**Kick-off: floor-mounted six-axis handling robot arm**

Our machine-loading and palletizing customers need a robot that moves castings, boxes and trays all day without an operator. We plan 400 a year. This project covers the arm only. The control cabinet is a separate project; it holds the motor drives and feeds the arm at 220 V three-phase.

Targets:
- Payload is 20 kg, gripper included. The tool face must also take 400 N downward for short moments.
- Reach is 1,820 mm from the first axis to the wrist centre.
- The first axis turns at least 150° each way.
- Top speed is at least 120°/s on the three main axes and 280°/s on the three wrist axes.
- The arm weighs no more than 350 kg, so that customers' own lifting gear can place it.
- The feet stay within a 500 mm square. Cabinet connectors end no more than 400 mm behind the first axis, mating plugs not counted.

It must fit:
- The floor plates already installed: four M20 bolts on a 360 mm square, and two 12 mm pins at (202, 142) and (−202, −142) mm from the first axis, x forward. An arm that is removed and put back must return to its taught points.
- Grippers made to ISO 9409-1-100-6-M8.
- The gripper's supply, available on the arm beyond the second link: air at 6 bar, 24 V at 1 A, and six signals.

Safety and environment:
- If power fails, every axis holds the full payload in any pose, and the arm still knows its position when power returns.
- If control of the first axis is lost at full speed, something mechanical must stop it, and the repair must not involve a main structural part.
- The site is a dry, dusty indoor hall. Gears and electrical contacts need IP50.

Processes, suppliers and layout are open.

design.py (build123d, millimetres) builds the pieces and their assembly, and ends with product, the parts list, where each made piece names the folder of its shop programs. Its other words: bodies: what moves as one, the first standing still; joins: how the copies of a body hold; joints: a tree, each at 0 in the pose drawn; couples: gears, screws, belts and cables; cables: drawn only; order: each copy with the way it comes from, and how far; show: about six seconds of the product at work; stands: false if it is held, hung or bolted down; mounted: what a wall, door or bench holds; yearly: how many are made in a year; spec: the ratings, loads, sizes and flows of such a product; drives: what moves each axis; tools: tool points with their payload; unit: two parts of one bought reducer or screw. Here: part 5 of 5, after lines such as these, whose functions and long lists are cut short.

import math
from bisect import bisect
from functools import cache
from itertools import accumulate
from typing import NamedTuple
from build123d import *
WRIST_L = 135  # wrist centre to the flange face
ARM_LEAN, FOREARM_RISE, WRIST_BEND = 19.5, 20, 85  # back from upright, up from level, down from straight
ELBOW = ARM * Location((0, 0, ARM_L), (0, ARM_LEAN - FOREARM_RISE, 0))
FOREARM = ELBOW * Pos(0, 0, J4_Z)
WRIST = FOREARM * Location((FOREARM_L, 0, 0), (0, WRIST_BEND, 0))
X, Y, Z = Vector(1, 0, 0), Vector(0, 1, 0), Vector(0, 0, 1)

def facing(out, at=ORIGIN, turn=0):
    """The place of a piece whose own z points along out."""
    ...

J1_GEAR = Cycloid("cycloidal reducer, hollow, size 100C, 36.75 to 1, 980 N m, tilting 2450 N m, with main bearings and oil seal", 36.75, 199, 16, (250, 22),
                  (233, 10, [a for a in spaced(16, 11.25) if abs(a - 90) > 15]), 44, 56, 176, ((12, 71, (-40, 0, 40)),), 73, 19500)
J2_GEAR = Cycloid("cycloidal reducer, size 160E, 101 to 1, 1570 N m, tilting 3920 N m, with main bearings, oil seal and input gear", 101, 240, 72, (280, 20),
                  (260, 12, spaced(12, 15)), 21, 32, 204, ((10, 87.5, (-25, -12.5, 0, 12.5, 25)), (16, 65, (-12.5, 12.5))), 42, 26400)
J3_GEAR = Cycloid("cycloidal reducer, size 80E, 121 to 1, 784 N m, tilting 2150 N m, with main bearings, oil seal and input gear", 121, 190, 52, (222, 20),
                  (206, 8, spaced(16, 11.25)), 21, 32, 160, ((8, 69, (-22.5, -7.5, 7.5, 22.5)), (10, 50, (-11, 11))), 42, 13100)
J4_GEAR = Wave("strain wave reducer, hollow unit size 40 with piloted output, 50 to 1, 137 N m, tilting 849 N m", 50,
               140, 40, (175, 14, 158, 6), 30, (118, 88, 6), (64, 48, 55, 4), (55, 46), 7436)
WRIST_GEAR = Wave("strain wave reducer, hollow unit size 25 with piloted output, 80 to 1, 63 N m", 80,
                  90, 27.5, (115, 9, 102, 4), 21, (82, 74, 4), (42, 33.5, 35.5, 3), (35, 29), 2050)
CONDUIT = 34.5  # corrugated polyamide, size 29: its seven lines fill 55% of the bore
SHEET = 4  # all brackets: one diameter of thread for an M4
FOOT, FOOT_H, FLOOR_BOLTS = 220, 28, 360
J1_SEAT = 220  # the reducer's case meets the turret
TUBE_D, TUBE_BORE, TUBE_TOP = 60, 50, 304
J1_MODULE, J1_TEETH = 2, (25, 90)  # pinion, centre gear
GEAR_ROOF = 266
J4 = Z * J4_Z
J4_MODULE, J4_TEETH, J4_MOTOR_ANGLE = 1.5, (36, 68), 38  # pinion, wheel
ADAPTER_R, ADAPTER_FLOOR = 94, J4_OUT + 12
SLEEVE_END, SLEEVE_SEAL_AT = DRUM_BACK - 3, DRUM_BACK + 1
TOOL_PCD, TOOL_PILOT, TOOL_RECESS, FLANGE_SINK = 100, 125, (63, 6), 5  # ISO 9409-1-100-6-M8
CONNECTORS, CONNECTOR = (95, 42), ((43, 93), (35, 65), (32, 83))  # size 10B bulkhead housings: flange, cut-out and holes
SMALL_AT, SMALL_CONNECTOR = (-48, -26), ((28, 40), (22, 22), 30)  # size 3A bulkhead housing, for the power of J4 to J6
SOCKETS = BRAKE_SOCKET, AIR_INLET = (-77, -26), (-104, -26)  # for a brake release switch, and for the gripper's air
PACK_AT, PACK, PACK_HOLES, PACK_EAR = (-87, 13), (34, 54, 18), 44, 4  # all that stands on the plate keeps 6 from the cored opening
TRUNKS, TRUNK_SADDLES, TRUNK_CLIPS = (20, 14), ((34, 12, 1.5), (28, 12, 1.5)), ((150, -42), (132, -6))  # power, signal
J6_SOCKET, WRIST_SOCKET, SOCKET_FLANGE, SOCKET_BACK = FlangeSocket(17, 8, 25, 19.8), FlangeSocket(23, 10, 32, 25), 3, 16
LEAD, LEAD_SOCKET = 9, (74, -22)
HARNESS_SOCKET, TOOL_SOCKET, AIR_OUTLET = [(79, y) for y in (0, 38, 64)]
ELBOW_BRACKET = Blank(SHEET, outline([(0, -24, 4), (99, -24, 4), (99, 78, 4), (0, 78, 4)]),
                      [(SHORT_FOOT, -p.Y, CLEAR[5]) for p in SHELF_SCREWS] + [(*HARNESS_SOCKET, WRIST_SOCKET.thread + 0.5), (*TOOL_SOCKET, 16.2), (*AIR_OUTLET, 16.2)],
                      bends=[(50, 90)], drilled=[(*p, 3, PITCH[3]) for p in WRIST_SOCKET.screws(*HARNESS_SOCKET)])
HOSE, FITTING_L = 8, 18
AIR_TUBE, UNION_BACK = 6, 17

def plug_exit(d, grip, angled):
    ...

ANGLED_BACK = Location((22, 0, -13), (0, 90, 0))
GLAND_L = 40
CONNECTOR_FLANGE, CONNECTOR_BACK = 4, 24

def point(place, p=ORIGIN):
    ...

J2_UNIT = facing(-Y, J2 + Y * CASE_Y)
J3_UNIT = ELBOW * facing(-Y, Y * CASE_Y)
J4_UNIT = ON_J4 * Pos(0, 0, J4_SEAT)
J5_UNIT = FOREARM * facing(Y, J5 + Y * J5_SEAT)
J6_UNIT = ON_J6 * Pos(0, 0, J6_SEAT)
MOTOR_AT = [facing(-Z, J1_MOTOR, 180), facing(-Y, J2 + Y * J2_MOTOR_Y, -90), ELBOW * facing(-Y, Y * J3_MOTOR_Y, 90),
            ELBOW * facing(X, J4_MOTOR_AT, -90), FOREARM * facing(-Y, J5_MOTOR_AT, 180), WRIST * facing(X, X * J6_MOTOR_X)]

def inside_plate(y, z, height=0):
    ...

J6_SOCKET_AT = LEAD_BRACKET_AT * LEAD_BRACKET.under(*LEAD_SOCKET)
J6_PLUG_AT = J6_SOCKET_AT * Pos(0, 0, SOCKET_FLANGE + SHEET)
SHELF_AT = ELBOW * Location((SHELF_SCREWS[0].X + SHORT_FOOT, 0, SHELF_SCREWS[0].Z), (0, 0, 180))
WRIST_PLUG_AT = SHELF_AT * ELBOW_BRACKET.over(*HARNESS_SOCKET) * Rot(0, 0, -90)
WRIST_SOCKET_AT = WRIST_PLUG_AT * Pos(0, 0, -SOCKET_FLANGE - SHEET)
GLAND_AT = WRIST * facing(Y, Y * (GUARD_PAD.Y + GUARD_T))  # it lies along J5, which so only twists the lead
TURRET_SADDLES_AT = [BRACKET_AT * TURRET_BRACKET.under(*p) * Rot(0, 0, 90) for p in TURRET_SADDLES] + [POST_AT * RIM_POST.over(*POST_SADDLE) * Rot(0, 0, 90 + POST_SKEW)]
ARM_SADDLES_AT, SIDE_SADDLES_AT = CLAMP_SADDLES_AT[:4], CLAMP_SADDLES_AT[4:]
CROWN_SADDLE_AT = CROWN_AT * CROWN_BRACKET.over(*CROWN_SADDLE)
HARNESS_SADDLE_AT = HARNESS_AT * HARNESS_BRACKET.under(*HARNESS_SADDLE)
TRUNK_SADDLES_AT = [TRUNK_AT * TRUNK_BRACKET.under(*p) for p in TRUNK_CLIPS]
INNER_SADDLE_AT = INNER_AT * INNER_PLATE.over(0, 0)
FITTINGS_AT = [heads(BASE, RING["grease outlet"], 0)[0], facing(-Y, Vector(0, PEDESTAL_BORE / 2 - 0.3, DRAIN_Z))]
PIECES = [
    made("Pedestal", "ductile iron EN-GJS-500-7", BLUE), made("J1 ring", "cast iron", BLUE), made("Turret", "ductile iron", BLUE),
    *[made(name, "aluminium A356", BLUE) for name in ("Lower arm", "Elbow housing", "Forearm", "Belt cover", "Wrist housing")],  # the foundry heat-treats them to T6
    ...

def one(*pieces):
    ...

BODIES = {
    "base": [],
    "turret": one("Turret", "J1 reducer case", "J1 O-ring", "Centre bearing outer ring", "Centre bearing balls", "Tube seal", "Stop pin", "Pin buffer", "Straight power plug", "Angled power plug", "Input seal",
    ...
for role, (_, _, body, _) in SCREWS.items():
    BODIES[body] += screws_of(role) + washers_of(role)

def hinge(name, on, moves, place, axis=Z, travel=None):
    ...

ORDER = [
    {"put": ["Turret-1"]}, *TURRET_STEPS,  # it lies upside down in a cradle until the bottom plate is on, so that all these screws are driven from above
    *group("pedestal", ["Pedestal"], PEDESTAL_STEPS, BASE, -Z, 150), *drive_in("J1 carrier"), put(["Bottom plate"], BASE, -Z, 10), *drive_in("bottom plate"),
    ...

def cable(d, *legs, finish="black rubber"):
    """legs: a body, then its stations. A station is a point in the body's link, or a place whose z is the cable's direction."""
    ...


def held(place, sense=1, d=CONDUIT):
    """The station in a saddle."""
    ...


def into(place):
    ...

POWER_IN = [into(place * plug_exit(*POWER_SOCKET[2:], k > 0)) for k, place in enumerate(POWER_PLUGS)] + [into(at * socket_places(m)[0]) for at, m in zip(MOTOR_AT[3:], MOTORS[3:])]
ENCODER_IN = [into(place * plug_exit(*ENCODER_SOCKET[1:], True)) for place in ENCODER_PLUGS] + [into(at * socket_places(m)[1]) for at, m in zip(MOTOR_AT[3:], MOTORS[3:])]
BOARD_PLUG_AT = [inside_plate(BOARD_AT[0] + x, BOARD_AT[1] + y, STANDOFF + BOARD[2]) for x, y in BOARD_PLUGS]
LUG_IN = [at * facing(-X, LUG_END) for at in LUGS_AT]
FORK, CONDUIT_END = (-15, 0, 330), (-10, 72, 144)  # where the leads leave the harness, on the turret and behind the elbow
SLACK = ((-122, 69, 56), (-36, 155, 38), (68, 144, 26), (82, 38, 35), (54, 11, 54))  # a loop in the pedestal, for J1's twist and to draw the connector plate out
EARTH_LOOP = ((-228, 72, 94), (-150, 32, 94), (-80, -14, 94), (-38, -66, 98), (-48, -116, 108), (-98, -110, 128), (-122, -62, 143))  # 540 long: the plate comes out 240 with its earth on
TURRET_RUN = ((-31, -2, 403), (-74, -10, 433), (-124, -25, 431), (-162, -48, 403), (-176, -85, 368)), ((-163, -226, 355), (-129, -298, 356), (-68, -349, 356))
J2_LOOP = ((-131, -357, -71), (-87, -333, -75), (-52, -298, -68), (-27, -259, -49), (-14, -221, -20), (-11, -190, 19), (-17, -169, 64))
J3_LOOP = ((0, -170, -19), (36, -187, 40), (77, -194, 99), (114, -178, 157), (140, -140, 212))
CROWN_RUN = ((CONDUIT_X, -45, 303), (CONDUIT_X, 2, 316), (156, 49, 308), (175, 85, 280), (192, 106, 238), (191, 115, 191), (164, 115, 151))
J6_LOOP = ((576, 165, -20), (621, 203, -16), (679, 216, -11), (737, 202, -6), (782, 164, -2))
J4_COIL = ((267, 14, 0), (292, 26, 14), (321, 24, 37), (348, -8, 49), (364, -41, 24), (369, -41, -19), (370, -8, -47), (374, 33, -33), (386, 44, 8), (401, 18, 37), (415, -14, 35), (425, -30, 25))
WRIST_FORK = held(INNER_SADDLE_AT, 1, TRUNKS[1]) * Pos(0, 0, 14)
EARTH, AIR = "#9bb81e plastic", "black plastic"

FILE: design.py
# Trunks and conduit are sleeves round loose, torsion-proof cores, each drawn as one cable
# Supply: everything comes from the cabinet, which holds the drives, the brake relays and the two-channel stop circuit that cuts them.
#   220 V three-phase from drives 1 to 6, which fuse it and limit it to the joints' peak torques: 25, 45, 21, 9.4, 4.4 and 4.4 A; power trunk, each motor's power lead
#     J1 to J3 by the power connector's 40 A contacts, two a phase for J2; J4 to J6 by the small connector's 10 A contacts, two a phase for J4; J5 and J6 then by the wrist plug
#   Earth: the power connector's earth contact, then lugs on the connector plate, the J1 ring and the lower arm; the other links through their motors' earth cores
#   24 V, 4.5 A in all, from the brake relays: signal connector, then a pair in each power lead; without the cabinet, a supply on the plate's M12 socket frees one brake at a time
#   5 V, 1 A, and six serial pairs: signal connector, signal trunk, then each encoder lead
#   3.6 V, 0.3 mA: battery pack, battery board, signal trunk; it keeps the encoders' turns without mains, and has no socket outside
#   For the gripper, 24 V 1.5 A and eight signals: signal connector, signal trunk, conduit, tool socket; air to 10 bar: inlet, tube, conduit, outlet on the elbow
CABLES = [
    cable(3, ("base", inside_plate(*PACK_AT, PACK[2]), inside_plate(PACK_AT[0] + 22, PACK_AT[1] + 4, 40).position, into(BOARD_PLUG_AT[0]))),
    *[cable(3, ("base", plug, inside_plate(14, 20 - 10 * k, 44).position, into(inside_plate(CONNECTORS[1] - 6, 26 - 8 * k, CONNECTOR_BACK - SHEET)))) for k, plug in enumerate(BOARD_PLUG_AT[2:])],
    cable(4, ("base", inside_plate(*BRAKE_SOCKET, 15 - SHEET), inside_plate(-62, -38, 40).position, inside_plate(24, -34, 48).position, into(inside_plate(CONNECTORS[1], -28, CONNECTOR_BACK - SHEET)))),
    cable(9, ("base", inside_plate(*SMALL_AT, CONNECTOR_BACK - SHEET), inside_plate(-34, -8, 59).position, inside_plate(7, 9, 78).position, inside_plate(30, 3, 97).position, held(TRUNK_SADDLES_AT[0], 1, TRUNKS[0]))),
    cable(AIR_TUBE, ("base", inside_plate(*AIR_INLET, UNION_BACK - SHEET), (-250, -78, 46), *[(a, -b - 5, c + 16) for a, b, c in SLACK], facing(Z, Vector(14, -4, 145))),
          ("turret", facing(Z, Vector(10, -4, TUBE_TOP - 20)), facing(Z, Vector(FORK))), finish=AIR),
    *[cable(d, ("base", inside_plate(y, 0, CONNECTOR_BACK - SHEET), held(at, 1, d), *[(a, side * b, c) for a, b, c in SLACK], facing(Z, Vector(0, side * 10, 145))),
            ("turret", facing(Z, Vector(-7, side * 10, TUBE_TOP - 20)), facing(Z, Vector(FORK)))) for d, y, at, side in zip(TRUNKS, CONNECTORS, TRUNK_SADDLES_AT, (1, -1))],
    cable(3, ("base", inside_plate(CONNECTORS[0], 24, CONNECTOR_BACK - SHEET), inside_plate(60, 16, 62).position, inside_plate(18, -4, 30).position, LUG_IN[0]), finish=EARTH),
    cable(3, ("base", inside_plate(CONNECTORS[0], 28, CONNECTOR_BACK - SHEET), *EARTH_LOOP, LUG_IN[1]), finish=EARTH),
    cable(3, ("lower arm", (-22, -162, 98), (-6, -155, 60), LUG_IN[2]), finish=EARTH),
    cable(HOSE, ("base", FITTINGS_AT[0] * Pos(0, 0, FITTING_L), (49, 35, 84), (6, 86, 96), into(FITTINGS_AT[1] * Pos(0, 0, FITTING_L)))),
    cable(CONDUIT, ("turret", facing(Z, Vector(FORK)), held(HARNESS_SADDLE_AT), *TURRET_RUN[0], held(TURRET_SADDLES_AT[2]), *TURRET_RUN[1], held(TURRET_SADDLES_AT[0], -1), held(TURRET_SADDLES_AT[1], -1)),
          ("lower arm", *J2_LOOP, held(ARM_SADDLES_AT[0]), held(ARM_SADDLES_AT[1]), (-53, -161, 266), (-57, -161, 384), (-55, -161, 502), held(ARM_SADDLES_AT[3], -1), held(ARM_SADDLES_AT[2], -1)),
          ("elbow", *J3_LOOP, held(CROWN_SADDLE_AT, -1), *CROWN_RUN, held(SIDE_SADDLES_AT[0]), held(SIDE_SADDLES_AT[1]), CONDUIT_END)),
    cable(11, ("turret", FORK, (4, 16, 336), (31, 36, 375), (-23, 42, 436), (-88, 35, 451), (-162, 28, 466), (-194, 73, 472), POWER_IN[0])),
    cable(6, ("turret", FORK, (18, 10, 336), (32, 28, 380), (2, 38, 436), (-44, 38, 474), (-58, 52, 515), ENCODER_IN[0])),
    cable(11, ("turret", FORK, (20, 8, 326), (64, 24, 322), (118, 71, 342), (163, 104, 381), (175, 146, 412), (160, 216, 398), (164, 233, 360), POWER_IN[1])),
    cable(6, ("turret", FORK, (22, 18, 332), (62, 34, 332), (112, 78, 352), (152, 104, 388), (168, 150, 410), (172, 228, 412), (194, 277, 411), ENCODER_IN[1])),
    cable(9, ("elbow", CONDUIT_END, (-60, 62, 134), (-100, 104, 141), POWER_IN[2])),
    cable(6, ("elbow", CONDUIT_END, (-62, 84, 128), (-76, 130, 100), (-62, 185, 74), ENCODER_IN[2])),
    cable(7, ("elbow", CONDUIT_END, POWER_IN[3])),
    cable(6, ("elbow", CONDUIT_END, (-44, 66, 148), ENCODER_IN[3])),
    cable(TRUNKS[1], ("elbow", CONDUIT_END, (-52, 58, 152), into(WRIST_SOCKET_AT * ANGLED_BACK))),
    cable(5, ("elbow", CONDUIT_END, (-70, 58, 150), (-88, 16, 156), (-84, -26, 160), into(SHELF_AT * ELBOW_BRACKET.under(*TOOL_SOCKET) * Pos(0, 0, 15 - SHEET)))),
    cable(AIR_TUBE, ("elbow", CONDUIT_END, (-70, 56, 140), (-90, 10, 146), (-92, -46, 157), into(SHELF_AT * ELBOW_BRACKET.under(*AIR_OUTLET) * Pos(0, 0, UNION_BACK - SHEET))), finish=AIR),
    cable(TRUNKS[1], ("elbow", WRIST_PLUG_AT * plug_exit(*WRIST_SOCKET[:2], False), ELBOW * facing(X, J4 + Vector(SLEEVE_END, 0, -4))),
          ("forearm", FOREARM * facing(X, X * (ADAPTER_FLOOR + 3)), *J4_COIL, held(INNER_SADDLE_AT, 1, TRUNKS[1]), WRIST_FORK)),
    cable(6, ("forearm", WRIST_FORK, POWER_IN[4])),
    cable(5, ("forearm", WRIST_FORK, (515, -26, 1), ENCODER_IN[4])),
    cable(LEAD, ("forearm", WRIST_FORK, (536, -20, -17), (555, 14, -22), J6_SOCKET_AT * Pos(0, 0, -SOCKET_BACK))),
    cable(LEAD, ("forearm", J6_PLUG_AT * plug_exit(*J6_SOCKET[:2], False), *J6_LOOP), ("wrist", *[into(GLAND_AT * Pos(0, 0, z)) for z in (GLAND_L, -9)])),
    cable(6, ("wrist", into(GLAND_AT * Pos(0, 0, -9)), WRIST * facing(-X, Vector(-17, 37, 0)))),
    cable(5, ("wrist", into(GLAND_AT * Pos(0, 0, -9)), (-30, 42, 14), WRIST * facing(-X, Vector(-74, 37, 0)))),
]

product = {
    "name": "Six-axis handling robot, 20 kg, 1820 mm",
    "yearly": 400,
    "pieces": {name: entry for pieces in PIECES for name, entry in pieces.items()},
    "bodies": BODIES,
    "joins": [[*one(a, b), how] for a, b, how in (
        ("Cable tube", "J1 ring", "press"), ("Cable sleeve", "Forearm adapter", "press"), ("Centre bearing inner ring", "Centre gear", "press"),
        ("Tube grommet", "Cable tube", "press"), ("Sleeve grommet", "Cable sleeve", "press"), ("Sleeve grommet-2", "Cable sleeve", "press"), ("Pin buffer", "Stop pin", "press"),
        ("Tube seal", "Turret", "press"), ("Input seal", "Turret", "press"), ("Input seal-2", "Elbow housing", "press"), ("Sleeve seal", "Elbow housing", "press"),
        ("Dowel 6x14", "Pedestal", "press"), ("Dowel 6x14-2", "J2 reducer carrier", "press"), ("Dowel 6x14-3", "J3 reducer carrier", "press"), ("Dowel 6x14-4", "Forearm adapter", "press"),
        ("Dowel 6x14-5", "J1 reducer carrier", "press"), ("Dowel 4x8", "J4 reducer output", "press"), ("Dowel 4x8-2", "Wrist reducer output", "press"), ("Dowel 4x8-3", "Wrist reducer output-2", "press"),
        ("Front cheek", "Guard hood", "weld"), ("Rear cheek", "Guard hood", "weld"))],

    "joints": [
        hinge("J1", "base", "turret", Pos(0, 0, J1_SEAT), Z, [-165, 165]),
        hinge("J2", "turret", "lower arm", J2_UNIT, -Z, [ARM_LEAN - 65, ARM_LEAN + 140]),
        hinge("J3", "lower arm", "elbow", J3_UNIT, -Z, [-110, 75]),
        hinge("J4", "elbow", "forearm", J4_UNIT, Z, [-180, 180]),
        hinge("J5", "forearm", "wrist", J5_UNIT, Z, [-115 - WRIST_BEND, 115 - WRIST_BEND]),
        hinge("J6", "wrist", "flange", J6_UNIT, Z, [-360, 360]),
        hinge("J1 centre gear", "turret", "J1 centre gear", Pos(0, 0, GEAR_ROOF)), hinge("J4 wheel", "elbow", "J4 wheel", J4_UNIT), hinge("J5 pulley", "forearm", "J5 pulley", J5_UNIT),
        *[hinge(f"J{k + 1} rotor", on, f"J{k + 1} rotor", MOTOR_AT[k], Z * sense) for k, (on, sense) in enumerate((("turret", -1), ("turret", -1), ("elbow", -1), ("elbow", 1), ("forearm", -1), ("wrist", 1)))],
    ],
    "couples": [
        {"follows": "J1 centre gear", "drive": "J1", "ratio": -J1_GEAR.ratio, "between": one("J1 reducer input", "J1 reducer carrier"), "unit": True},
        {"follows": "J1 rotor", "drive": "J1 centre gear", "ratio": -J1_TEETH[1] / J1_TEETH[0], "between": one("J1 pinion", "Centre gear")},
        {"follows": "J2 rotor", "drive": "J2", "ratio": J2_GEAR.ratio, "between": one("J2 input gear", "J2 reducer carrier"), "unit": True},
        {"follows": "J3 rotor", "drive": "J3", "ratio": -J3_GEAR.ratio, "between": one("J3 input gear", "J3 reducer carrier"), "unit": True},
        {"follows": "J4 wheel", "drive": "J4", "ratio": -J4_GEAR.ratio, "between": one("J4 reducer input", "J4 reducer output"), "unit": True},
        {"follows": "J4 rotor", "drive": "J4 wheel", "ratio": -J4_TEETH[1] / J4_TEETH[0], "between": one("J4 pinion", "J4 wheel")},
        {"follows": "J5 pulley", "drive": "J5", "ratio": -WRIST_GEAR.ratio, "between": one("Wrist reducer input", "Wrist reducer output"), "unit": True},
        {"follows": "J5 rotor", "drive": "J5 pulley", "between": one("Motor pulley", "J5 pulley"), "belt": "Belt-1"},
        {"follows": "J6 rotor", "drive": "J6", "ratio": -WRIST_GEAR.ratio, "between": one("Wrist reducer input-2", "Wrist reducer output-2"), "unit": True},
    ],
    # Each rating is the lesser of the reducer's and of the motor's torque x ratio x 0.8; speeds are the motor's top speed over the ratio.
    "drives": [{"joint": f"J{k + 1}", "by": [f"{motor} stator-{n}", f"{motor} rotor-{n}"], "rated": rated, "peak": peak, "speed": speed, "brake": True} for k, (motor, n, rated, peak, speed) in enumerate((
        ("Main motor", 1, 980, 2450, 136), ("J2 motor", 1, 1155, 3460, 178), ("J3 motor", 1, 690, 1960, 148), ("J4 motor", 1, 137, 402, 317), ("Wrist motor", 1, 63, 137, 375), ("Wrist motor", 2, 63, 137, 375)))],
    "tools": [{"on": "Tool flange-1", "at": point(WRIST, X * WRIST_L), "payload_kg": 20}],
    "cables": CABLES,
    "order": ORDER,
    "show": [
        {"move": {"J1": -50, "J2": 55, "J3": 8, "J4": 0, "J5": -38, "J6": 50}, "seconds": 1.4},
        {"move": {"J1": -50, "J2": 20, "J3": 0, "J4": 0, "J5": -10, "J6": 50}, "seconds": 0.8},
        {"move": {"J1": 60, "J2": 15, "J3": -15, "J4": 70, "J5": -40, "J6": -120}, "seconds": 1.4},
        {"move": {"J1": 120, "J2": 60, "J3": 12, "J4": 0, "J5": -47, "J6": -210}, "seconds": 1.2},
        {"move": {"J1": 0, "J2": 0, "J3": 0, "J4": 0, "J5": 0, "J6": 0}, "seconds": 1.5},
    ],
    "stands": False,
    "mounted": ["Pedestal-1"],
    # Turret, lower arm and forearm are open, and hold only sealed motors, plugs and sheathed leads.
    "spec": {"grams": 285000, "volts": 220, "ip": 50, "mates": [["Tool flange-1", f"PCD {TOOL_PCD}"], ["Pedestal-1", f"holes {FLOOR_BOLTS}"]],
             "loads": [{"on": "Tool flange-1", "newtons": 400, "way": [0, 0, -1], "at": point(WRIST, X * WRIST_L)}]},  # the payload at twice its weight
}
